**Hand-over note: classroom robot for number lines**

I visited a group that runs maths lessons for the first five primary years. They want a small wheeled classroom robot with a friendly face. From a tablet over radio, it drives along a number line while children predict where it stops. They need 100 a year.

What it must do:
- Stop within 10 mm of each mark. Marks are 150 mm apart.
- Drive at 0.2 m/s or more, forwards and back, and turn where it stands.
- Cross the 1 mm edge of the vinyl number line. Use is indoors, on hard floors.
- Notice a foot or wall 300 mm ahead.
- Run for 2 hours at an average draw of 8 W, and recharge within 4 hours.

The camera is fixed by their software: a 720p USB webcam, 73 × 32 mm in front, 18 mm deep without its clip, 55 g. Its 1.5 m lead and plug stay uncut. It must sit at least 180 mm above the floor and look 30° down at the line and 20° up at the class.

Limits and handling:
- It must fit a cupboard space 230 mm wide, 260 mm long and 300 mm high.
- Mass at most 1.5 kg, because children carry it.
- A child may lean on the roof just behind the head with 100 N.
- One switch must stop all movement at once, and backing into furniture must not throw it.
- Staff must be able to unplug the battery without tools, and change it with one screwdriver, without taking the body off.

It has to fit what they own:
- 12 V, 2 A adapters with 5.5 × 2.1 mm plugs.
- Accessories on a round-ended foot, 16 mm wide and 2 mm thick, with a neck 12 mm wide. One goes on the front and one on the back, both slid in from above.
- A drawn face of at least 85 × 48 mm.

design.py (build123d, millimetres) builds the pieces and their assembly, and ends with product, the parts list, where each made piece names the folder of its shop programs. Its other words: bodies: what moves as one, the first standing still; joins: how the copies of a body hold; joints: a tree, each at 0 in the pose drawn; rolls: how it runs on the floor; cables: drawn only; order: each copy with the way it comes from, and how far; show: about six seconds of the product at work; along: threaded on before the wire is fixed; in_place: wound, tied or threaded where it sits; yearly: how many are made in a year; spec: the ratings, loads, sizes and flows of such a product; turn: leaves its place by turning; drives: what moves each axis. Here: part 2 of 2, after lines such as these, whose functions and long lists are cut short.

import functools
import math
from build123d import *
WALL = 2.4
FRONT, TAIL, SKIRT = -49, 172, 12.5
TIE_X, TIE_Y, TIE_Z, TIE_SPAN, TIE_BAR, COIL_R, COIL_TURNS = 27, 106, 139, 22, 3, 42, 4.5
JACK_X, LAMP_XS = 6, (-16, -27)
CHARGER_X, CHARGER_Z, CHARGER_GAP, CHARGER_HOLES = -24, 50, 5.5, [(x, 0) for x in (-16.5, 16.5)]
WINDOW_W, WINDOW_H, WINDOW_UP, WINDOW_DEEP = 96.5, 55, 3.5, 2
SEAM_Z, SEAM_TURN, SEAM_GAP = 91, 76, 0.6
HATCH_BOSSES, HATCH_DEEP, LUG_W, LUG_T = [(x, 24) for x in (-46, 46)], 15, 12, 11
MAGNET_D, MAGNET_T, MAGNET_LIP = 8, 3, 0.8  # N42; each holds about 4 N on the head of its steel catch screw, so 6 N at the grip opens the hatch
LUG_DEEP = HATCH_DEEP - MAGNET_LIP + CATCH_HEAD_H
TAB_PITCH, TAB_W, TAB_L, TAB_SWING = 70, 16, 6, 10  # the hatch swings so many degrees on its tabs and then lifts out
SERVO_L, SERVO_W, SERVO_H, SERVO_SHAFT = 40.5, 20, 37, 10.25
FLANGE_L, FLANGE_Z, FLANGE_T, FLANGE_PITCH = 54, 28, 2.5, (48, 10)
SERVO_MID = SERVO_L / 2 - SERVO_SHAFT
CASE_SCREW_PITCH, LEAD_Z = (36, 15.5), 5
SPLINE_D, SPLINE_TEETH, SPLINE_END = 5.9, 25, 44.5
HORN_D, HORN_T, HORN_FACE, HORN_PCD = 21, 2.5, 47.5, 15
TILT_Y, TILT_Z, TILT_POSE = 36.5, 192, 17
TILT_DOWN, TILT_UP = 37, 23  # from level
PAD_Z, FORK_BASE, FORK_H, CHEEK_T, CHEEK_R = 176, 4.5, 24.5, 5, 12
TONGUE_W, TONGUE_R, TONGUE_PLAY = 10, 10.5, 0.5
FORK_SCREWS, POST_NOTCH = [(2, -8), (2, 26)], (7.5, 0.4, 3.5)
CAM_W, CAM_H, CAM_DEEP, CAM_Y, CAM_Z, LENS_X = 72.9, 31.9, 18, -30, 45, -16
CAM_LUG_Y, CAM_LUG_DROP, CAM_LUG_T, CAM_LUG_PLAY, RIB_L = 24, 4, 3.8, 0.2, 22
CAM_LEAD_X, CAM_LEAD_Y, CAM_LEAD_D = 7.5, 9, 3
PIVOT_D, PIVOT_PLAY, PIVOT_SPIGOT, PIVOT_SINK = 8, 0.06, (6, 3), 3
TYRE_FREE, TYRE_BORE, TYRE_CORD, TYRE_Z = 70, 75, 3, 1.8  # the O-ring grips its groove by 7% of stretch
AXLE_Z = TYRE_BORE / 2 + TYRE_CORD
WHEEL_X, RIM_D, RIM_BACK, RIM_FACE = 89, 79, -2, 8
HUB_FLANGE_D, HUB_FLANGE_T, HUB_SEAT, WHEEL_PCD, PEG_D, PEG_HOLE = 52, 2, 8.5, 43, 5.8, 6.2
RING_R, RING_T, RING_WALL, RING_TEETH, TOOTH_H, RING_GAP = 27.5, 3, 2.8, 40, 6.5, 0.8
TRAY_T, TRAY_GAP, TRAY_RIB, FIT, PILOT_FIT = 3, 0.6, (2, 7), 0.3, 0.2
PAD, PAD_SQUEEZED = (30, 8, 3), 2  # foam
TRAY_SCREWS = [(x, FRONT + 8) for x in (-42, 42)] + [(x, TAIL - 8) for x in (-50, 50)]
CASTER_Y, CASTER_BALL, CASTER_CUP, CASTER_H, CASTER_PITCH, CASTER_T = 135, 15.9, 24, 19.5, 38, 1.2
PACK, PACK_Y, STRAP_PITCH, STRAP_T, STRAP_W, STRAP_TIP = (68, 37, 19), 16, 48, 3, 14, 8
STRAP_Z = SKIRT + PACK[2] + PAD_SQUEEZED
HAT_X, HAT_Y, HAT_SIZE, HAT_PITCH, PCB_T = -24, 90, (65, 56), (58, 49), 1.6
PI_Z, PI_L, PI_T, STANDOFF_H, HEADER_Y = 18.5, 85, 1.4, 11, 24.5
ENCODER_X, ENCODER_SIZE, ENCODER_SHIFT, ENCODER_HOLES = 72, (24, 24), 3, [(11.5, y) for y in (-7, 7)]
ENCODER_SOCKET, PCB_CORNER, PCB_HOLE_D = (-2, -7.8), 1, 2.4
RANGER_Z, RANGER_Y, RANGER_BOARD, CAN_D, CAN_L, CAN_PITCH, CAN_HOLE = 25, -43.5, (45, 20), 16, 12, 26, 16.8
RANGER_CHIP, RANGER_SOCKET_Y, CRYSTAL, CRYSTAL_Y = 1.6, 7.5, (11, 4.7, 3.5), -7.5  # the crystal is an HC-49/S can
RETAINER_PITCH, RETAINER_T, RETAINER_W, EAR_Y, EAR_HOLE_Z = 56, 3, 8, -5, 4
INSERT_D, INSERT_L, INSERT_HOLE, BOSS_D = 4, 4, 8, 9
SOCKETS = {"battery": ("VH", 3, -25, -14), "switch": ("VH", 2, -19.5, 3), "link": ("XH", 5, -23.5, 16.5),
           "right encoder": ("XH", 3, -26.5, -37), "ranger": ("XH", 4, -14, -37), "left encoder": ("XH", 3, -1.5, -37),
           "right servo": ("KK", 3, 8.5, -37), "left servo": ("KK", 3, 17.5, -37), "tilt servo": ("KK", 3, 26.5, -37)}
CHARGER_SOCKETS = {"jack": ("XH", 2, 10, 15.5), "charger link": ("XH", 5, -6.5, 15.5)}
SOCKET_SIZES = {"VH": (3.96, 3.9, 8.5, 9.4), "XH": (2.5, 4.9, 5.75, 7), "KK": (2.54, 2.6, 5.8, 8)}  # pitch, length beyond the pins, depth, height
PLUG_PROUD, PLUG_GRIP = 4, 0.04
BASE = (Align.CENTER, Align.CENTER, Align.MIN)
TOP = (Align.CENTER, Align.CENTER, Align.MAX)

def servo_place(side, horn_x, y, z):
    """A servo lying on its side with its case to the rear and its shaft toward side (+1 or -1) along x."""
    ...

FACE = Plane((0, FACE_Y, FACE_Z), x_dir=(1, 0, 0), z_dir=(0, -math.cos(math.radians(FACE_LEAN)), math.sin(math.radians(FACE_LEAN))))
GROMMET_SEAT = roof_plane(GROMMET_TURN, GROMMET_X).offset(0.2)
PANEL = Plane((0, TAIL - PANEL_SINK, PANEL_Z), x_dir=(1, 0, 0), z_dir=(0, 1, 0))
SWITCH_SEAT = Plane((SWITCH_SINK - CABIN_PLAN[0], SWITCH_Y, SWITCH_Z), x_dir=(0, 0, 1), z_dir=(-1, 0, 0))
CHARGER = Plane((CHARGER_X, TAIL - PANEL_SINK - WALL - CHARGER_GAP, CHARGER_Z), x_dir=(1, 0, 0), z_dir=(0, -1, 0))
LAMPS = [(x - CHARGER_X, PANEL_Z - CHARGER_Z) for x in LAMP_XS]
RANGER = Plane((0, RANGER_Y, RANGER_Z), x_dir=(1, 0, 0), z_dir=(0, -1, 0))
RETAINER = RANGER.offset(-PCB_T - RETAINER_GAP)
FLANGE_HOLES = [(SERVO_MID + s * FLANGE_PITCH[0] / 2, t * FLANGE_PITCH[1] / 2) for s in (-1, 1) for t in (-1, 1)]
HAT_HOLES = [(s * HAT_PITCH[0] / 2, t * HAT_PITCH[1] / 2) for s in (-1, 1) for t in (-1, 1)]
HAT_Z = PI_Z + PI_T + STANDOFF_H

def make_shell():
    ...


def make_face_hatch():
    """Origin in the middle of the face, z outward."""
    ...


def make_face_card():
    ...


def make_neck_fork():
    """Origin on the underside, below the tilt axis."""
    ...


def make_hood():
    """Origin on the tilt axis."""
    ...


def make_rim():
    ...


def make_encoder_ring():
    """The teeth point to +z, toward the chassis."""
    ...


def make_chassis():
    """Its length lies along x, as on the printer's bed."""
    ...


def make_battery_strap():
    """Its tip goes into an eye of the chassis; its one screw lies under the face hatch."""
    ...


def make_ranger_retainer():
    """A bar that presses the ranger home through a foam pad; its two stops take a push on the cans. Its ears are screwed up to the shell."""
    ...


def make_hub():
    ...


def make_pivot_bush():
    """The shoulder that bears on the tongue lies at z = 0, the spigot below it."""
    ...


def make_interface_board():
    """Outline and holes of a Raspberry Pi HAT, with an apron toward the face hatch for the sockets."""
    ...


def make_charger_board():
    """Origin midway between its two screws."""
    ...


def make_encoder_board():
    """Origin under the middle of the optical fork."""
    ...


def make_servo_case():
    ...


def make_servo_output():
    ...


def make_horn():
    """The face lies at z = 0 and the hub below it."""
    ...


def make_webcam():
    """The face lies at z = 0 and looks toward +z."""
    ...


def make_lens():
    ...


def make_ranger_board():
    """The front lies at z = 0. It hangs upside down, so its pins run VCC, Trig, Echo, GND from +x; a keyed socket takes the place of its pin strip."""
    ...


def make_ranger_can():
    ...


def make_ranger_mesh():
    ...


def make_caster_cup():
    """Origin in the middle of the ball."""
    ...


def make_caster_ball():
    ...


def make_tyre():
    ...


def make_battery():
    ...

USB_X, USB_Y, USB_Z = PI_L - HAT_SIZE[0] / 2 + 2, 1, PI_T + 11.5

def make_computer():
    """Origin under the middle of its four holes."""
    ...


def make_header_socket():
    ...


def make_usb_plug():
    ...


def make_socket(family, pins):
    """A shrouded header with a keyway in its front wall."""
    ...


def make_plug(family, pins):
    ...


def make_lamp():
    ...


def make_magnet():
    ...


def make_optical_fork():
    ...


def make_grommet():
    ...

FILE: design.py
def make_foam_pad():
    with BuildPart() as pad:
        Box(*PAD, align=BASE)
    return pad.part


def make_cable_tie():
    """Drawn tight round the eye's bar and the leads under it; origin on the bar's underside."""
    with BuildPart() as tie:
        with BuildSketch(Plane.XZ):
            RectangleRounded(TIE_SPAN + 2, TIE_BAR + CAM_LEAD_D + 2, 1)
            Rectangle(TIE_SPAN, TIE_BAR + CAM_LEAD_D, mode=Mode.SUBTRACT)
        extrude(amount=1.25, both=True)
        with Locations((-TIE_SPAN / 2 - 2.5, 0)):
            Box(4, 4.5, 4.5)
    return tie.part


def make_switch():
    with BuildPart() as switch:
        Box(21, 15, 2, align=BASE)
        Box(19, 12.7, 11, align=TOP)
        with GridLocations(7, 0, 2, 1):
            Box(0.8, 4.8, 17.1, align=TOP)
        with BuildSketch(Plane.XZ):
            Polygon((-8.3, 2), (8.3, 2), (8.3, 5.1), (0, 3.1), (-8.3, 3.1), align=None)
        extrude(amount=5, both=True)
        # Snap wings
        with BuildSketch(Plane.XZ):
            Polygon((9.5, -8), (10.3, -WALL), (-10.3, -WALL), (-9.5, -8), align=None)
        extrude(amount=3, both=True)
    return switch.part


def make_jack():
    with BuildPart() as jack:
        Cylinder(5, 2, align=BASE)
        Cylinder(4, 8, align=TOP)
        Cylinder(3.25, 13, align=TOP)
        with BuildSketch(Plane.XY.offset(2)):
            Circle(2.85)
            Circle(1, mode=Mode.SUBTRACT)
        extrude(amount=-10, mode=Mode.SUBTRACT)
    return jack.part


# ---------------------------------------------------------------- standard parts
def shank(d, length, point):
    with BuildPart() as part:
        Cylinder(d / 2, length, align=TOP)
        chamfer(part.edges().group_by(Axis.Z)[0], point)
    return part.part


def make_pan_screw(d, length, head_d, head_h, point=0.35):
    with BuildPart() as screw:
        Cylinder(head_d / 2, head_h, align=BASE)
        fillet(screw.edges().group_by(Axis.Z)[-1], head_h * 0.55)
        with Locations((0, 0, head_h)), PolarLocations(0, 2, angular_range=180):
            Box(head_d * 0.5, d * 0.2, head_h * 0.55, align=TOP, mode=Mode.SUBTRACT)
        add(shank(d, length, point))
    return screw.part


def make_tapping_screw(d, length):
    return make_pan_screw(d, length, 1.9 * d, 0.83 * d, 0.4 * d)


def make_cap_screw(length):
    with BuildPart() as screw:
        Cylinder(2.75, 3, align=BASE)
        chamfer(screw.edges().group_by(Axis.Z)[-1], 0.25)
        with BuildSketch(Plane.XY.offset(3)):
            RegularPolygon(1.25, 6, major_radius=False)
        extrude(amount=-1.65, mode=Mode.SUBTRACT)
        add(shank(3, length, 0.35))
    return screw.part


def make_countersunk_screw(length):
    with BuildPart() as screw:
        Cone(1.5, 3.36, 1.86, align=TOP)
        add(shank(3, length, 0.3))
        with BuildSketch():
            RegularPolygon(1, 6, major_radius=False)
        extrude(amount=-1.3, mode=Mode.SUBTRACT)
    return screw.part


def make_wood_screw(d, length):
    with BuildPart() as screw:
        Cone(d / 2, d, d / 2, align=TOP)
        Cylinder(d / 2, length - 1.2 * d, align=TOP)
        with Locations((0, 0, 1.2 * d - length)):
            Cone(0.1, d / 2, 1.2 * d, align=TOP)
        with PolarLocations(0, 2, angular_range=180):
            Box(d, d * 0.2, d * 0.4, align=TOP, mode=Mode.SUBTRACT)
    return screw.part


def make_insert(d):
    with BuildPart() as insert:
        Cylinder((d + 1) / 2, INSERT_L, align=TOP)
        Hole(d / 2)
    return insert.part


def make_standoff():
    with BuildPart() as standoff:
        with BuildSketch():
            RegularPolygon(2.25, 6, major_radius=False)
        extrude(amount=STANDOFF_H)
        with Locations((0, 0, STANDOFF_H)):
            Hole(1.25, 7)
        add(shank(2.5, 6, 0.3))
    return standoff.part


def make_jack_nut():
    with BuildPart() as nut:
        with BuildSketch():
            RegularPolygon(6.5, 6, major_radius=False)
            Circle(4, mode=Mode.SUBTRACT)
        extrude(amount=4)
    return nut.part


# ---------------------------------------------------------------- assembly
FLIP = Rot(X=180)
SIDES = (1, -1)  # left, right
drives = [servo_place(s, s * WHEEL_X, 0, AXLE_Z) for s in SIDES]
wheels = [place * Pos(Z=HORN_FACE) for place in drives]
encoders = [Location(Plane((s * ENCODER_X, -RING_R, AXLE_Z), x_dir=(0, -1, 0), z_dir=(s, 0, 0))) for s in SIDES]
tilt_servo = servo_place(-1, TONGUE_W / 2, TILT_Y, TILT_Z)
tilt_output = tilt_servo * Rot(Z=TILT_POSE)
neck = Pos(0, TILT_Y, PAD_Z)
head = Pos(0, TILT_Y, TILT_Z) * Rot(X=-TILT_POSE)
webcam = head * Pos(CAM_LUG_PLAY, CAM_Y, CAM_Z) * Rot(X=90)
pivot = head * Pos(X=-TONGUE_W / 2) * Rot(Y=-90)
face, ranger, retainer, panel, charger = (Location(plane) for plane in (FACE, RANGER, RETAINER, PANEL, CHARGER))
switch = Location(SWITCH_SEAT)
caster = Pos(0, CASTER_Y, CASTER_BALL / 2)
computer, hat = Pos(HAT_X, HAT_Y, PI_Z), Pos(HAT_X, HAT_Y, HAT_Z)
sockets = {name: hat * Pos(x, y, PCB_T) for name, (_, _, x, y) in SOCKETS.items()}
sockets |= {name: place * Pos(*ENCODER_SOCKET) * FLIP for name, place in zip(("left fork", "right fork"), encoders)}
sockets |= {name: charger * Pos(x, y, PCB_T) for name, (_, _, x, y) in CHARGER_SOCKETS.items()}
sockets["ranger pins"] = ranger * Pos(0, RANGER_SOCKET_Y, -PCB_T) * Rot(Y=180)
XH3, XH4, XH5, KK3 = ["left encoder", "right encoder", "left fork", "right fork"], ["ranger", "ranger pins"], ["link", "charger link"], ["left servo", "right servo", "tilt servo"]
tray_bosses = [Pos(x, y, SKIRT) * FLIP for x, y in TRAY_SCREWS]
fork_bosses = [neck * Pos(x, y) for x, y in FORK_SCREWS]
strap_boss = Pos(0, PACK_Y - STRAP_PITCH / 2, STRAP_Z)
caster_bosses = [Pos(s * CASTER_PITCH / 2, CASTER_Y, CASTER_H) for s in SIDES]
case_screws = [Pos(SERVO_MID, 0, 1) * at * FLIP for at in GridLocations(*CASE_SCREW_PITCH, 2, 2)]
cans = [ranger * Pos(X=s * CAN_PITCH / 2) for s in SIDES]

if __name__ == "__main__":
    case, output, horn, case_screw = make_servo_case(), make_servo_output(), make_horn(), make_pan_screw(1.6, 26, 3.8, 1.5)
    rim, hub, tyre, ring, fork, encoder = make_rim(), make_hub(), make_tyre(), make_encoder_ring(), make_optical_fork(), make_encoder_board()
    flange_screw, small_screw, medium_screw = make_tapping_screw(3.5, 13), make_tapping_screw(2.2, 9.5), make_tapping_screw(2.9, 9.5)
    pan_screw, sunk_screw, insert = make_pan_screw(3, 8, 5.6, 2.4), make_countersunk_screw(10), make_insert(3)
    assembly = Compound(children=[
        Rot(Z=90) * make_chassis(),  # Chassis-1
        Location() * make_shell(),  # Shell-1
        face * make_face_hatch(),  # Face hatch-1
        face * Pos(0, WINDOW_UP, -WINDOW_DEEP) * make_face_card(),  # Face card-1
        *[face * Pos(x, y, MAGNET_LIP - HATCH_DEEP) * make_magnet() for x, y in HATCH_BOSSES],  # Magnet
        neck * make_neck_fork(),  # Neck fork-1
        head * make_hood(),  # Hood-1
        pivot * make_pivot_bush(),  # Pivot bush-1
        webcam * make_webcam(),  # Webcam-1
        webcam * Pos(LENS_X, 0, -5) * make_lens(),  # Webcam lens-1
        tilt_servo * case,  # Tilt servo-1
        tilt_output * output,  # Tilt servo output-1
        *[tilt_servo * at * case_screw for at in case_screws],  # Tilt servo case screw
        *[place * case for place in drives],  # Drive servo
        *[place * output for place in drives],  # Drive servo output
        *[place * at * case_screw for place in drives for at in case_screws],  # Drive servo case screw
        *[place * Pos(Z=HORN_FACE) * horn for place in (*drives, tilt_output)],  # Horn
        *[place * hub for place in wheels],  # Hub
        *[place * rim for place in wheels],  # Rim
        *[place * Pos(Z=TYRE_Z) * tyre for place in wheels],  # Tyre
        *[place * FLIP * ring for place in wheels],  # Encoder ring
        *[place * encoder for place in encoders],  # Encoder board
        *[place * Pos(Z=PCB_T) * fork for place in encoders],  # Optical fork
        caster * make_caster_cup(),  # Caster cup-1
        caster * make_caster_ball(),  # Caster ball-1
        Pos(0, PACK_Y, SKIRT) * make_battery(),  # Battery-1
        Pos(0, PACK_Y, STRAP_Z) * make_battery_strap(),  # Battery strap-1
        *[place * make_foam_pad() for place in (Pos(0, PACK_Y, STRAP_Z) * Rot(Z=90) * FLIP, retainer)],  # Foam pad
        computer * make_computer(),  # Computer-1
        hat * make_interface_board(),  # Interface board-1
        hat * Pos(0, HEADER_Y, -8.5) * make_header_socket(),  # Header socket-1
        charger * make_charger_board(),  # Charger board-1
        charger * Pos(*LAMPS[0], -4) * FLIP * make_lamp(),  # Power lamp-1
        charger * Pos(*LAMPS[1], -4) * FLIP * make_lamp(),  # Charge lamp-1
        sockets["battery"] * make_socket("VH", 3),  # Battery socket-1
        sockets["switch"] * make_socket("VH", 2),  # Switch socket-1
        sockets["jack"] * make_socket("XH", 2),  # Charger socket-1
        *[sockets[name] * make_socket("XH", 3) for name in XH3],  # Encoder socket
        *[sockets[name] * make_socket("XH", 4) for name in XH4],  # Ranger socket
        *[sockets[name] * make_socket("XH", 5) for name in XH5],  # Link socket
        *[sockets[name] * make_socket("KK", 3) for name in KK3],  # Servo socket
        sockets["battery"] * make_plug("VH", 3),  # Battery plug-1
        sockets["switch"] * make_plug("VH", 2),  # Switch plug-1
        sockets["jack"] * make_plug("XH", 2),  # Charger plug-1
        *[sockets[name] * make_plug("XH", 3) for name in XH3],  # Encoder plug
        *[sockets[name] * make_plug("XH", 4) for name in XH4],  # Ranger plug
        *[sockets[name] * make_plug("XH", 5) for name in XH5],  # Link plug
        *[sockets[name] * make_plug("KK", 3) for name in KK3],  # Servo plug
        computer * Pos(USB_X, USB_Y, USB_Z) * make_usb_plug(),  # USB plug-1
        ranger * make_ranger_board(),  # Ranger board-1
        *[place * make_ranger_can() for place in cans],  # Ranger can
        *[place * Pos(Z=CAN_L - 1.5) * make_ranger_mesh() for place in cans],  # Ranger mesh
        retainer * make_ranger_retainer(),  # Ranger retainer-1
        Location(GROMMET_SEAT) * make_grommet(),  # Grommet-1
        Pos(TIE_X, TIE_Y, TIE_Z) * make_cable_tie(),  # Cable tie-1
        switch * make_switch(),  # Switch-1
        panel * Pos(X=JACK_X) * make_jack(),  # Charging jack-1
        panel * Pos(JACK_X, 0, -WALL) * FLIP * make_jack_nut(),  # Jack nut-1
        *[place * insert for place in (*tray_bosses, *fork_bosses, strap_boss, *caster_bosses)],  # Insert
        *[computer * Pos(x, y) * make_insert(2.5) for x, y in HAT_HOLES],  # Small insert
        *[computer * Pos(x, y, PI_T) * make_standoff() for x, y in HAT_HOLES],  # Standoff
        *[hat * Pos(x, y, PCB_T) * make_pan_screw(2.5, 6, 5, 2.1) for x, y in HAT_HOLES],  # Board screw
        *[place * Pos(Z=TRAY_T) * sunk_screw for place in tray_bosses],  # Chassis screw
        *[place * Pos(Z=FORK_BASE) * sunk_screw for place in fork_bosses],  # Neck screw
        strap_boss * Pos(Z=STRAP_T) * pan_screw,  # Strap screw-1
        *[place * Pos(Z=CASTER_T) * pan_screw for place in caster_bosses],  # Caster screw
        *[place * Pos(x, y, FLANGE_Z + FLANGE_T) * flange_screw for place in drives for x, y in FLANGE_HOLES],  # Drive screw
        *[tilt_servo * Pos(x, y, FLANGE_Z) * FLIP * flange_screw for x, y in FLANGE_HOLES],  # Tilt screw
        *[place * Pos(Z=-HORN_T) * at * FLIP * small_screw for place in wheels for at in PolarLocations(HORN_PCD / 2, 2)],  # Hub screw
        *[tilt_output * Pos(Z=HORN_FACE - HORN_T) * at * FLIP * small_screw for at in PolarLocations(HORN_PCD / 2, 4)],  # Tongue screw
        *[place * Pos(x, y, PCB_T) * small_screw for place in encoders for x, y in ENCODER_HOLES],  # Encoder screw
        *[place * Pos(Z=-RING_T) * at * FLIP * make_wood_screw(3, 10) for place in wheels for at in PolarLocations(WHEEL_PCD / 2, 3, 90)],  # Rim screw
        *[retainer * Pos(s * RETAINER_PITCH / 2, EAR_Y - RETAINER_T, EAR_HOLE_Z) * Rot(X=90) * medium_screw for s in SIDES],  # Retainer screw
        *[face * Pos(x, y, -LUG_DEEP) * medium_screw for x, y in HATCH_BOSSES],  # Catch screw
        *[charger * Pos(x, y, PCB_T) * small_screw for x, y in CHARGER_HOLES],  # Charger screw
        *[place * Pos(Z=HUB_SEAT) * make_cap_screw(16) for place in wheels],  # Axle screw
        pivot * Pos(Z=CHEEK_T + TONGUE_PLAY - PIVOT_SINK) * make_cap_screw(20),  # Pivot screw-1
        webcam * Pos(-TONGUE_W / 2 - CAM_LUG_PLAY - CAM_LUG_T, -CAM_LUG_DROP, -CAM_LUG_Y) * Rot(Y=-90) * make_tapping_screw(2.9, 13),  # Webcam screw-1
    ])


# ---------------------------------------------------------------- wiring
UP, DOWN, FORE, AFT, LEFT, RIGHT = (0, 0, 1), (0, 0, -1), (0, -1, 0), (0, 1, 0), (1, 0, 0), (-1, 0, 0)


def point(place, *at):
    return tuple(round(v, 2) for v in (place * Pos(*at)).position)


def way(place, *along):
    return tuple(round(v, 3) for v in (place * Pos(*along)).position - place.position)


def into_plug(name):
    family = SOCKETS[name][0] if name in SOCKETS else "XH"
    return point(sockets[name], 0, 0, SOCKET_SIZES[family][3] + PLUG_PROUD), way(sockets[name], *DOWN)


def out_of_plug(name):
    return into_plug(name)[0], way(sockets[name], *UP)


def cable(d, finish, stops, on_head=0):
    return {"d": d, "finish": finish, "through": [["head" if k < on_head else "frame", list(p), list(along)] for k, (p, along) in enumerate(stops)]}


def cores(d, colours, pitch, stops, first=(), last=()):
    """Wires side by side, in a row along x; first and last give the row's way where they twist to meet their terminals."""
    rows = [*first, *[LEFT] * (len(stops) - len(first) - len(last)), *last]
    shifted = lambda shift: [([round(c + shift * r, 2) for c, r in zip(p, row)], along) for (p, along), row in zip(stops, rows)]
    return [cable(d, colour + " plastic", shifted((k - (len(colours) - 1) / 2) * pitch)) for k, colour in enumerate(colours)]


def through_grommet(x, y):
    seat = Location(GROMMET_SEAT)
    return [(point(seat, x, y, z), way(seat, *DOWN)) for z in (2, -8)]


def coil(x):
    """The surplus of the webcam's 1.5 m lead, hanging from the cable tie above the boards, by quarter turns."""
    top = TIE_Z - CAM_LEAD_D / 2
    turns = [Pos(x + k / 4 * (CAM_LEAD_D + 0.1), TIE_Y, top - COIL_R) * Rot(X=-90 * k) for k in range(int(4 * COIL_TURNS) + 1)]
    return [(point(place, 0, 0, COIL_R), way(place, *AFT)) for place in turns]


RED, YELLOW = "#c0281e", "#e8d020"
SERVO_LEAD, PAIR, HALF_TWIST = ("#5a3420", RED, "#f5a03c"), (RED, "black"), (UP, RIGHT)
lead_exit = lambda place: (point(place, -SERVO_SHAFT - 1.5, 0, LEAD_Z), FORE)
# Four leads come from the shell: switch, ranger, tilt servo and webcam. They are plugged in through the face hatch, with the shell screwed on
wiring = [
    *cores(1.8, (RED, "white", "black"), 3.96, [((-26, PACK_Y + 8, SKIRT + PACK[2]), UP), ((-44, 50, 76), (-0.3, 1, 0)), into_plug("battery")]),
    *cores(1.8, (RED, RED), 3.96, [(point(switch, 0, 0, -17.1), LEFT), ((-30, 50, 104), (0, 0.4, -1)), into_plug("switch")], first=[UP]),
    *cores(1.4, PAIR, 2.5, [(point(panel, JACK_X, 0, -13), FORE), ((-3, 131, 51), UP), into_plug("jack")]),
    *cores(1.4, (RED, "black", "black", "white", "#2e9e48"), 2.5, [out_of_plug("charger link"), ((-42, 116, 62), (-0.5, -1, -0.5)), into_plug("link")]),
    *[wire for s, name, place, crest in zip(SIDES, ("left", "right"), drives, (20, -28)) for wire in
      cores(1.2, SERVO_LEAD, 1.2, [lead_exit(place), ((s * 44, -23, 52), UP), ((crest, 14, 64), (-s * 0.5, 1, 0)), into_plug(name + " servo")], last=HALF_TWIST)],
    *[wire for s, name, crest in zip(SIDES, ("left", "right"), (8, -52)) for wire in
      cores(1.2, (RED, "white", "black"), 2.5, [out_of_plug(name + " fork"), ((s * 51, -29, 60), (0, 0.2, 1)), ((crest, 10, 72), (-s * 0.3, 1, 0)), into_plug(name + " encoder")], first=[FORE])],
    # Pin 1 to pin 1: red leaves the ranger's VCC at +x, and the lead takes half a twist
    *cores(1.2, (RED, YELLOW, "white", "black"), 2.5, [out_of_plug("ranger pins"), ((-12, -14, 48), (-0.4, 0.6, 0.7)), ((-30, 26, 56), (-0.4, 1, 0)), into_plug("ranger")], first=[RIGHT, UP]),
    # The tilt servo's own lead is 300 long; its way takes 270
    *cores(1.2, SERVO_LEAD, 1.2, [lead_exit(tilt_servo), ((47.5, 17.5, 186), DOWN), ((47, 28, 177.5), (-0.1, 1, 0)), ((39, 54, 177), (-0.45, 1, 0)), ((23, 78, 176), (-0.6, 1, 0)),
                                 ((12.5, 91, 175), (-0.6, 0.7, -0.4)), *through_grommet(1.6, 1.8), ((11, 91, 145), (0.4, 0.5, -0.8)), ((TIE_X - 9, TIE_Y, TIE_Z - 1.2), AFT),
                                 ((17, 111, 126), (-0.1, -0.5, -1)), ((5, 63, 66), (-0.1, -0.6, -0.8)), into_plug("tilt servo")], last=HALF_TWIST),
    # The webcam's lead slides in the grommet; its sag under the roof gives 35 mm of slack, of which the tilt takes 20
    cable(CAM_LEAD_D, "dark grey rubber", [(point(head, CAM_LEAD_X, CAM_Y + CAM_LEAD_Y, CAM_Z - CAM_H / 2), way(head, *DOWN)), (point(head, CAM_LEAD_X, -8, 16.5), way(head, *AFT)),
                                           (point(head, CAM_LEAD_X, 12, 15), way(head, 0, 1, -0.1)), ((5, 72, 192), (-0.1, 1, -0.35)), *through_grommet(-1.8, -1.5),
                                           ((4, 76, 136), (0, -0.5, -1)), ((10, 66, 123), (1, -0.5, -0.3)), ((22, 74, 130), (0.2, 1, 0.6)), *coil(TIE_X - 5),
                                           ((50, 74, 54), (0.8, -0.6, -0.3)), ((73, 78, 38), (0.2, 1, -0.5)), (point(computer, USB_X + 23, USB_Y, USB_Z), RIGHT)], on_head=3),
]


# ---------------------------------------------------------------- product
def copies(name, first, last=None):
    return [f"{name}-{k}" for k in range(first, (last or first) + 1)]


def put(names, along=UP, travel=30):
    return {"put": [names] if isinstance(names, str) else names, "from": list(along), "travel": travel}


def through_hatch(names, *moves):
    return {"put": names, "path": [*map(list, moves), [0, -110, 0]]}


def made(folder, material, finish):
    return {"folder": folder, "material": material, "finish": finish}


def bought(name, finish, material, grams, **more):
    return {"bought": name, "finish": finish, "material": material, "grams": grams, **more}


def tapped(d, pitch, start, end, male=False):
    return {"male": male, "d": d, "pitch": pitch, "from": list(start), "to": list(end)}


def wheel_copies(k):
    return [f"{name}-{k}" for name in ("Drive servo output", "Horn", "Hub", "Rim", "Tyre", "Encoder ring", "Axle screw")] + copies("Hub screw", 2 * k - 1, 2 * k) + copies("Rim screw", 3 * k - 2, 3 * k)


def drive_steps(k):
    out, inward = (SIDES[k - 1], 0, 0), (-SIDES[k - 1], 0, 0)
    return [
        put([f"Drive servo-{k}", f"Drive servo output-{k}", *copies("Drive servo case screw", 4 * k - 3, 4 * k)]),
        put(copies("Drive screw", 4 * k - 3, 4 * k), out),
        {"group": f"encoder {k}", "steps": [{"put": [f"Encoder board-{k}"]}, put(f"Optical fork-{k}", out), put(f"Encoder socket-{k + 2}", inward)]},
        put(f"@encoder {k}", out),
        put(copies("Encoder screw", 2 * k - 1, 2 * k), out),
        put(f"Encoder plug-{k + 2}", inward, 12),
        {"group": f"wheel {k}", "steps": [{"put": [f"Hub-{k}"]}, put(f"Horn-{k}", inward), put(copies("Hub screw", 2 * k - 1, 2 * k), inward), put(f"Rim-{k}", out),
                                          put(f"Encoder ring-{k}", inward), put(copies("Rim screw", 3 * k - 2, 3 * k), inward), put(f"Tyre-{k}", out)]},
        put(f"@wheel {k}", out),
        put(f"Axle screw-{k}", out),
    ]


BLUE = "#0f5fb0 metallic paint"
DRIVE_SERVO = "continuous-rotation standard servo 6 V 1 A, 0.5 N m, 54 rpm"
TILT_SERVO = "MG995 standard servo 6 V 2 A, 1.0 N m, metal gears"
WEBCAM, HC_SR04, BALL_CASTER = "USB webcam 720p 5 V 0.2 A, clip removed", "HC-SR04 ultrasonic ranger 5 V 15 mA", "ball caster 15.9 mm, flange holes 38 apart"
output_thread = [tapped(3, 0.5, (0, 0, SPLINE_END), (0, 0, SPLINE_END - 6.5))]
face_out, lens_way = way(face, *UP), way(webcam, *UP)
board_sockets = ["Battery socket-1", "Switch socket-1", "Link socket-1", "Ranger socket-1"] + copies("Encoder socket", 1, 2) + copies("Servo socket", 1, 3)
charger_sockets, lamps = ["Charger socket-1", "Link socket-2"], ["Power lamp-1", "Charge lamp-1"]
all_sockets = board_sockets + charger_sockets + copies("Encoder socket", 3, 4) + ["Ranger socket-2"]

product = {
    "name": "Titi classroom robot",
    "yearly": 100,
    "pieces": {
        "Chassis": made("chassis", "PETG", "black plastic"),
        "Shell": made("shell", "PA12", BLUE),
        "Face hatch": made("face_hatch", "PA12", BLUE),
        "Face card": made("face_card", "PET", "#f1eee4 plastic"),
        "Neck fork": made("neck_fork", "PA12", BLUE),
        "Hood": made("hood", "PA12", BLUE),
        "Pivot bush": made("pivot_bush", "brass C360", "brass"),
        "Hub": made("hub", "acetal (POM)", "black plastic"),
        "Rim": made("rim", "PETG", "white plastic"),
        "Encoder ring": made("encoder_ring", "PETG", "black plastic"),
        "Battery strap": made("battery_strap", "PETG", "black plastic"),
        "Ranger retainer": made("ranger_retainer", "PETG", "black plastic"),
        "Interface board": made("interface_board", "FR4", "green plastic"),
        "Charger board": made("charger_board", "FR4", "green plastic"),
        "Encoder board": made("encoder_board", "FR4", "green plastic"),
        "Webcam": bought(WEBCAM, "#3a3c46 plastic", "ABS", 55),
        "Webcam lens": bought(WEBCAM, "black plastic", "PC", 0.2),
        "Tilt servo": bought(TILT_SERVO, "black plastic", "PBT-GF30", 50),
        "Tilt servo output": bought(TILT_SERVO, "brass", "brass C360", 3, threads=output_thread),
        "Tilt servo case screw": bought(TILT_SERVO, "zinc steel", "steel", 0.5),
        "Drive servo": bought(DRIVE_SERVO, "black plastic", "PBT-GF30", 36),
        "Drive servo output": bought(DRIVE_SERVO, "brass", "brass C360", 3, threads=output_thread),
        "Drive servo case screw": bought(DRIVE_SERVO, "zinc steel", "steel", 0.5),
        "Horn": bought("round servo horn 21 mm, 25T spline", "black plastic", "PA6", 1.1),
        "Tyre": bought(f"O-ring {TYRE_FREE} x {TYRE_CORD}, stretched to {TYRE_BORE}", "black rubber", "rubber NBR", 2),  # its cord thins to 2.9
        "Optical fork": bought("ITR9608-F slotted optical switch 5 V 20 mA", "black plastic", "PC", 0.8),
        "Caster cup": bought(BALL_CASTER, "zinc steel", "steel", 20),
        "Caster ball": bought(BALL_CASTER, "chrome", "bearing steel 100Cr6", 16.5),
        "Battery": bought("Li-ion battery pack 2S 18650, 7.4 V 2.6 Ah 6 A, with protection and thermistor 10k B3950", "#2f7fd0 plastic", "PVC", 100),
        "Computer": bought("Raspberry Pi 3 B single-board computer 5 V 4 W, with radio", "green plastic", "FR4", 45),
        "Header socket": bought("pin socket 2 x 20, 2.54 mm", "black plastic", "PBT-GF30", 3),
        "Battery socket": bought("JST VH header, 3 pins, 10 A", "white plastic", "PA6", 1.1),
        "Switch socket": bought("JST VH header, 2 pins, 10 A", "white plastic", "PA6", 0.8),
        "Link socket": bought("JST XH header, 5 pins, 3 A", "white plastic", "PA6", 0.6),
        "Charger socket": bought("JST XH header, 2 pins, 3 A", "white plastic", "PA6", 0.3),
        "Encoder socket": bought("JST XH header, 3 pins, 3 A", "white plastic", "PA6", 0.4),
        "Ranger socket": bought("JST XH header, 4 pins, 3 A", "white plastic", "PA6", 0.5),
        "Servo socket": bought("KK 254 keyed header, 3 pins, 4 A", "white plastic", "PA6", 0.4),
        "Battery plug": bought("JST VH plug, 3 ways, 10 A", "white plastic", "PA6", 1.1),
        "Switch plug": bought("JST VH plug, 2 ways, 10 A", "white plastic", "PA6", 0.8),
        "Link plug": bought("JST XH plug, 5 ways, 3 A", "white plastic", "PA6", 0.6),
        "Charger plug": bought("JST XH plug, 2 ways, 3 A", "white plastic", "PA6", 0.3),
        "Encoder plug": bought("JST XH plug, 3 ways, 3 A", "white plastic", "PA6", 0.4),
        "Ranger plug": bought("JST XH plug, 4 ways, 3 A", "white plastic", "PA6", 0.5),
        "Servo plug": bought("KK 254 keyed plug, 3 ways, 4 A", "black plastic", "PA6", 0.4),
        "USB plug": bought("USB-A plug of the webcam's lead", "black plastic", "PVC", 6),
        "Ranger board": bought(HC_SR04, "#1c4f9c plastic", "FR4", 4.3),
        "Ranger can": bought(HC_SR04, "aluminium", "aluminium", 2),
        "Ranger mesh": bought(HC_SR04, "black plastic", "PA6", 0.1),
        "Grommet": bought("split grommet for an 18 mm hole, bore 10", "black rubber", "rubber EPDM", 2),
        "Foam pad": bought("self-adhesive foam pad 30 x 8 x 3", "black rubber", "foam", 0.1),
        "Cable tie": bought("cable tie 2.5 x 100", "white plastic", "PA6", 0.3, flexible=True),
        "Switch": bought("snap-in rocker switch 19 x 13, 12 V 10 A", "black plastic", "PA6", 4),
        "Power lamp": {"bought": "LED 3", "finish": "#2e9e48 plastic"},
        "Charge lamp": {"bought": "LED 3", "finish": "#c0281e plastic"},
        "Magnet": {"bought": f"MAGNET {MAGNET_D}x{MAGNET_T}"},
        "Charging jack": {"bought": "JACK 5.5x2.1"},
        "Jack nut": {"bought": "ISO4035 M8x1"},
        "Insert": {"bought": "INSERT M3x4"},
        "Small insert": {"bought": "INSERT M2.5x4"},
        "Standoff": bought("hexagon spacer M2.5 x 11, male and female", "brass", "brass C360", 1.6,
                           threads=[tapped(2.5, 0.45, (0, 0, STANDOFF_H), (0, 0, STANDOFF_H - 7)), tapped(2.5, 0.45, (0, 0, 0), (0, 0, -6), male=True)]),
        "Board screw": {"bought": "ISO7045 M2.5x6"},
        **{name: {"bought": "ISO10642 M3x10"} for name in ("Chassis screw", "Neck screw")},
        **{name: {"bought": "ISO7045 M3x8"} for name in ("Strap screw", "Caster screw")},
        **{name: {"bought": "TAPPING 3.5x13"} for name in ("Drive screw", "Tilt screw")},
        **{name: {"bought": "TAPPING 2.2x9.5"} for name in ("Hub screw", "Tongue screw", "Encoder screw", "Charger screw")},
        **{name: {"bought": "TAPPING 2.9x9.5"} for name in ("Retainer screw", "Catch screw")},
        "Rim screw": {"bought": "WOOD 3x10"},
        # The axle and pivot screws turn with their joints and have a nylon locking patch
        "Axle screw": {"bought": "ISO4762 M3x16", "finish": "blackened steel"},
        "Pivot screw": {"bought": "ISO4762 M3x20"},
        "Webcam screw": {"bought": "TAPPING 2.9x13"},
    },
    "bodies": {
        "frame": ["Chassis-1"],
        "left wheel": wheel_copies(1),
        "right wheel": wheel_copies(2),
        "head": ["Hood-1", "Webcam-1", "Webcam lens-1", "Webcam screw-1", "Pivot bush-1", "Pivot screw-1", "Horn-3", "Tilt servo output-1", *copies("Tongue screw", 1, 4)],
        "ball": ["Caster ball-1"],
    },
    "joins": [
        # The inserts are knurled and melted in, not pressed cold
        *[[name, "Shell-1", "press"] for name in copies("Insert", 1, 6)],
        *[[name, "Chassis-1", "press"] for name in copies("Insert", 7, 9) + copies("Small insert", 1, 4)],
        *[[name, "Interface board-1", "solder"] for name in board_sockets + ["Header socket-1"]],
        *[[name, "Charger board-1", "solder"] for name in charger_sockets + lamps],
        ["Ranger socket-2", "Ranger board-1", "solder"],
        *[[name, f"Encoder board-{k}", "solder"] for k in (1, 2) for name in (f"Optical fork-{k}", f"Encoder socket-{k + 2}")],
        *[[name.replace("socket", "plug"), name, "press"] for name in all_sockets],
        ["USB plug-1", "Computer-1", "press"],
        *[[name, "Face hatch-1", "glue"] for name in copies("Magnet", 1, 2)],
        *[[f"Magnet-{k}", f"Catch screw-{k}", "magnet"] for k in (1, 2)],
        ["Face card-1", "Face hatch-1", "glue"],
        ["Foam pad-1", "Battery strap-1", "glue"],
        ["Foam pad-2", "Ranger retainer-1", "glue"],
        ["Cable tie-1", "Shell-1", "tie"],
        ["Switch-1", "Shell-1", "snap"],
    ],
    "joints": [
        {"name": "left wheel", "type": "hinge", "on": "frame", "moves": "left wheel", "at": [WHEEL_X, 0, AXLE_Z], "axis": [1, 0, 0]},
        {"name": "right wheel", "type": "hinge", "on": "frame", "moves": "right wheel", "at": [-WHEEL_X, 0, AXLE_Z], "axis": [1, 0, 0]},
        {"name": "tilt", "type": "hinge", "on": "frame", "moves": "head", "at": [0, TILT_Y, TILT_Z], "axis": [-1, 0, 0], "range": [-TILT_DOWN - TILT_POSE, TILT_UP - TILT_POSE]},
        {"name": "caster", "type": "ball", "on": "frame", "moves": "ball", "at": [0, CASTER_Y, CASTER_BALL / 2], "axis": [1, 0, 0], "range": [-90, 90]},
    ],
    "drives": [
        {"joint": "left wheel", "by": ["Drive servo-1", "Drive servo output-1"], "rated": 0.17, "peak": 0.5, "speed": 324},
        {"joint": "right wheel", "by": ["Drive servo-2", "Drive servo output-2"], "rated": 0.17, "peak": 0.5, "speed": 324},
        {"joint": "tilt", "by": ["Tilt servo-1", "Tilt servo output-1"], "rated": 0.33, "peak": 1.0, "speed": 350},
    ],
    "rolls": {"along": [0, -1, 0], "wheels": [["left wheel", "Tyre-1"], ["right wheel", "Tyre-2"], ["caster.turn", "Caster ball-1"]]},
    # Rails:
    #   12 V, 1.3 A: an outside 12 V 2 A adapter, by the jack, to the charger board. That takes 10 to 20 V, plugged in live, and blocks a reversed adapter.
    #   8.4 V, 1.5 A: the charger board's LTC4002, by the five-core link and the fuse, to the battery. The pack's thermistor, on the battery's third core
    #     and the link, stops it outside 3 to 46 C; its timer ends it after 3 hours. The red lamp shows the charge.
    #   7.4 V, 4.8 A with all servos stalled: battery, 5 A fuse, then U1 directly and U2 through the rocker switch, which so cuts every drive at once.
    #   5.1 V, 3 A: U1. Computer (1.2 A, by the 40-pin header), webcam (0.2 A, by its USB lead); behind a 0.2 A PTC, ranger (15 mA) and two optical forks (18 mA each).
    #     The rocker starts U1, from 7 V up; GPIO27 holds it on until the computer has shut down. With a flat pack it drops out at 6.1 V.
    #   5.9 V, 5 A: U2, with 470 uF, off until GPIO22 enables it. Left and right servo (1 A, each behind a 0.5 A PTC) and tilt servo (2 A, behind a 0.75 A PTC),
    #     each by its three-core lead; each has its own motor driver inside.
    # Signals: right servo GPIO13, left servo GPIO19, tilt servo GPIO26; right encoder GPIO10 and left encoder GPIO5 (three-core leads);
    #   ranger trigger GPIO9 and echo GPIO11 (four-core lead); green lamp GPIO4 (link). There is no brake and no fan.
    #   U3 (I2C) measures the voltage behind the rocker and the drives' current. The computer shuts down when the rocker goes off or the pack reaches 6.6 V,
    #   flashes the lamp under 7 V, and drops U2 after a stall of one second or on loss of radio; its watchdog drops both enables if it hangs.
    "cables": wiring,
    "order": [
        {"put": ["Chassis-1"]},
        put(copies("Insert", 7, 9) + copies("Small insert", 1, 4)),
        put(["Caster cup-1", "Caster ball-1"]),
        put(copies("Caster screw", 1, 2)),
        put("Charging jack-1", AFT),
        put("Jack nut-1", FORE, 15),
        {"group": "charger", "steps": [{"put": ["Charger board-1"]}, put(charger_sockets, FORE), put(lamps, AFT)]},
        put("@charger", FORE, 15),
        put(copies("Charger screw", 1, 2), FORE),
        put(["Charger plug-1", "Link plug-2"], FORE, 12),
        *drive_steps(1),
        *drive_steps(2),
        put("Battery-1"),
        {"group": "strap", "steps": [{"put": ["Battery strap-1"]}, put("Foam pad-1", DOWN)]},
        {"put": ["@strap"], "path": [[0, -9, 0], [0, 0, 30]]},
        put("Strap screw-1"),
        put("Computer-1"),

        put(copies("Standoff", 1, 4)),
        {"group": "interface", "steps": [{"put": ["Interface board-1"]}, put("Header socket-1", DOWN), put(board_sockets)]},
        put("@interface"),
        put(copies("Board screw", 1, 4)),
        put(["Link plug-1", *copies("Encoder plug", 1, 2), *copies("Servo plug", 1, 2)]),
        {"group": "body", "steps": [
            {"put": ["Shell-1"]},
            put(copies("Insert", 1, 4), DOWN),
            put(copies("Insert", 5, 6)),
            put(copies("Catch screw", 1, 2), face_out),
            {"group": "ranger", "steps": [{"put": ["Ranger board-1", *copies("Ranger can", 1, 2), *copies("Ranger mesh", 1, 2)]}, put("Ranger socket-2", AFT), put("Ranger plug-2", AFT)]},
            put("@ranger", AFT),
            {"group": "retainer", "steps": [{"put": ["Ranger retainer-1"]}, put("Foam pad-2", FORE)]},
            put("@retainer", AFT),
            put(copies("Retainer screw", 1, 2), DOWN),
            put("Grommet-1", way(Location(GROMMET_SEAT), *UP)),
            put("Switch-1", RIGHT),
            put("Neck fork-1"),
            put(copies("Neck screw", 1, 2)),
            {"group": "head", "steps": [{"put": ["Hood-1"]}, put("Horn-3", LEFT), put(copies("Tongue screw", 1, 4), LEFT),
                                        put(["Webcam-1", "Webcam lens-1"], lens_way, 40), put("Webcam screw-1", RIGHT, 60)]},
            put("@head", UP, 40),
            put("Pivot bush-1", RIGHT),
            # The head lies on its heel, and the servo has been run to the pulse for TILT_STOP, so the spline is within half a tooth (7.2 degrees).
            # At the first start the computer creeps the head onto its heel, sees the current rise, and stores that pulse; both limits count from it
            put(["Tilt servo-1", "Tilt servo output-1", *copies("Tilt servo case screw", 1, 4)], LEFT),
            put(copies("Tilt screw", 1, 4), LEFT, 45),
            put("Pivot screw-1", RIGHT),
            {"put": ["Cable tie-1"], "in_place": "tied"},
        ]},
        put("@body", UP, 100),
        put(copies("Chassis screw", 1, 4), DOWN),
        through_hatch(["USB plug-1"], (15, 0, 0), (0, 0, 30), (-55, -70, 60)),
        through_hatch(["Switch plug-1", "Ranger plug-1", "Servo plug-3", "Battery plug-1"], (0, 0, 25), (20, -50, 55)),
        {"group": "face", "steps": [{"put": ["Face hatch-1"]}, put("Magnet-1", LEFT, 12), put("Magnet-2", RIGHT, 12), put("Face card-1", face_out)]},
        put("@face", way(Rot(X=TAB_SWING), *UP), 40) | {"turn": {"at": [0, FRONT + WALL, SEAM_Z - SEAM_GAP], "axis": [1, 0, 0], "angle": TAB_SWING}},
    ],
    "show": [
        {"move": {"tilt": -50}, "seconds": 1},
        {"move": {"roll": 300}, "seconds": 2.1},
        {"move": {"tilt": 4}, "seconds": 0.9},
        {"move": {"tilt": -20}, "seconds": 0.6},
        {"move": {"roll": 150}, "seconds": 1.1},
        {"move": {"tilt": 0}, "seconds": 0.6},
    ],
    "spec": {"size": [214, 228, 270], "grams": 1240, "volts": 7.4, "watts": 8, "run_hours": 2,
             "loads": [{"on": "Shell-1", "newtons": 100, "way": list(DOWN), "at": [0, 90, 165]}]},  # a child leans on the roof
}
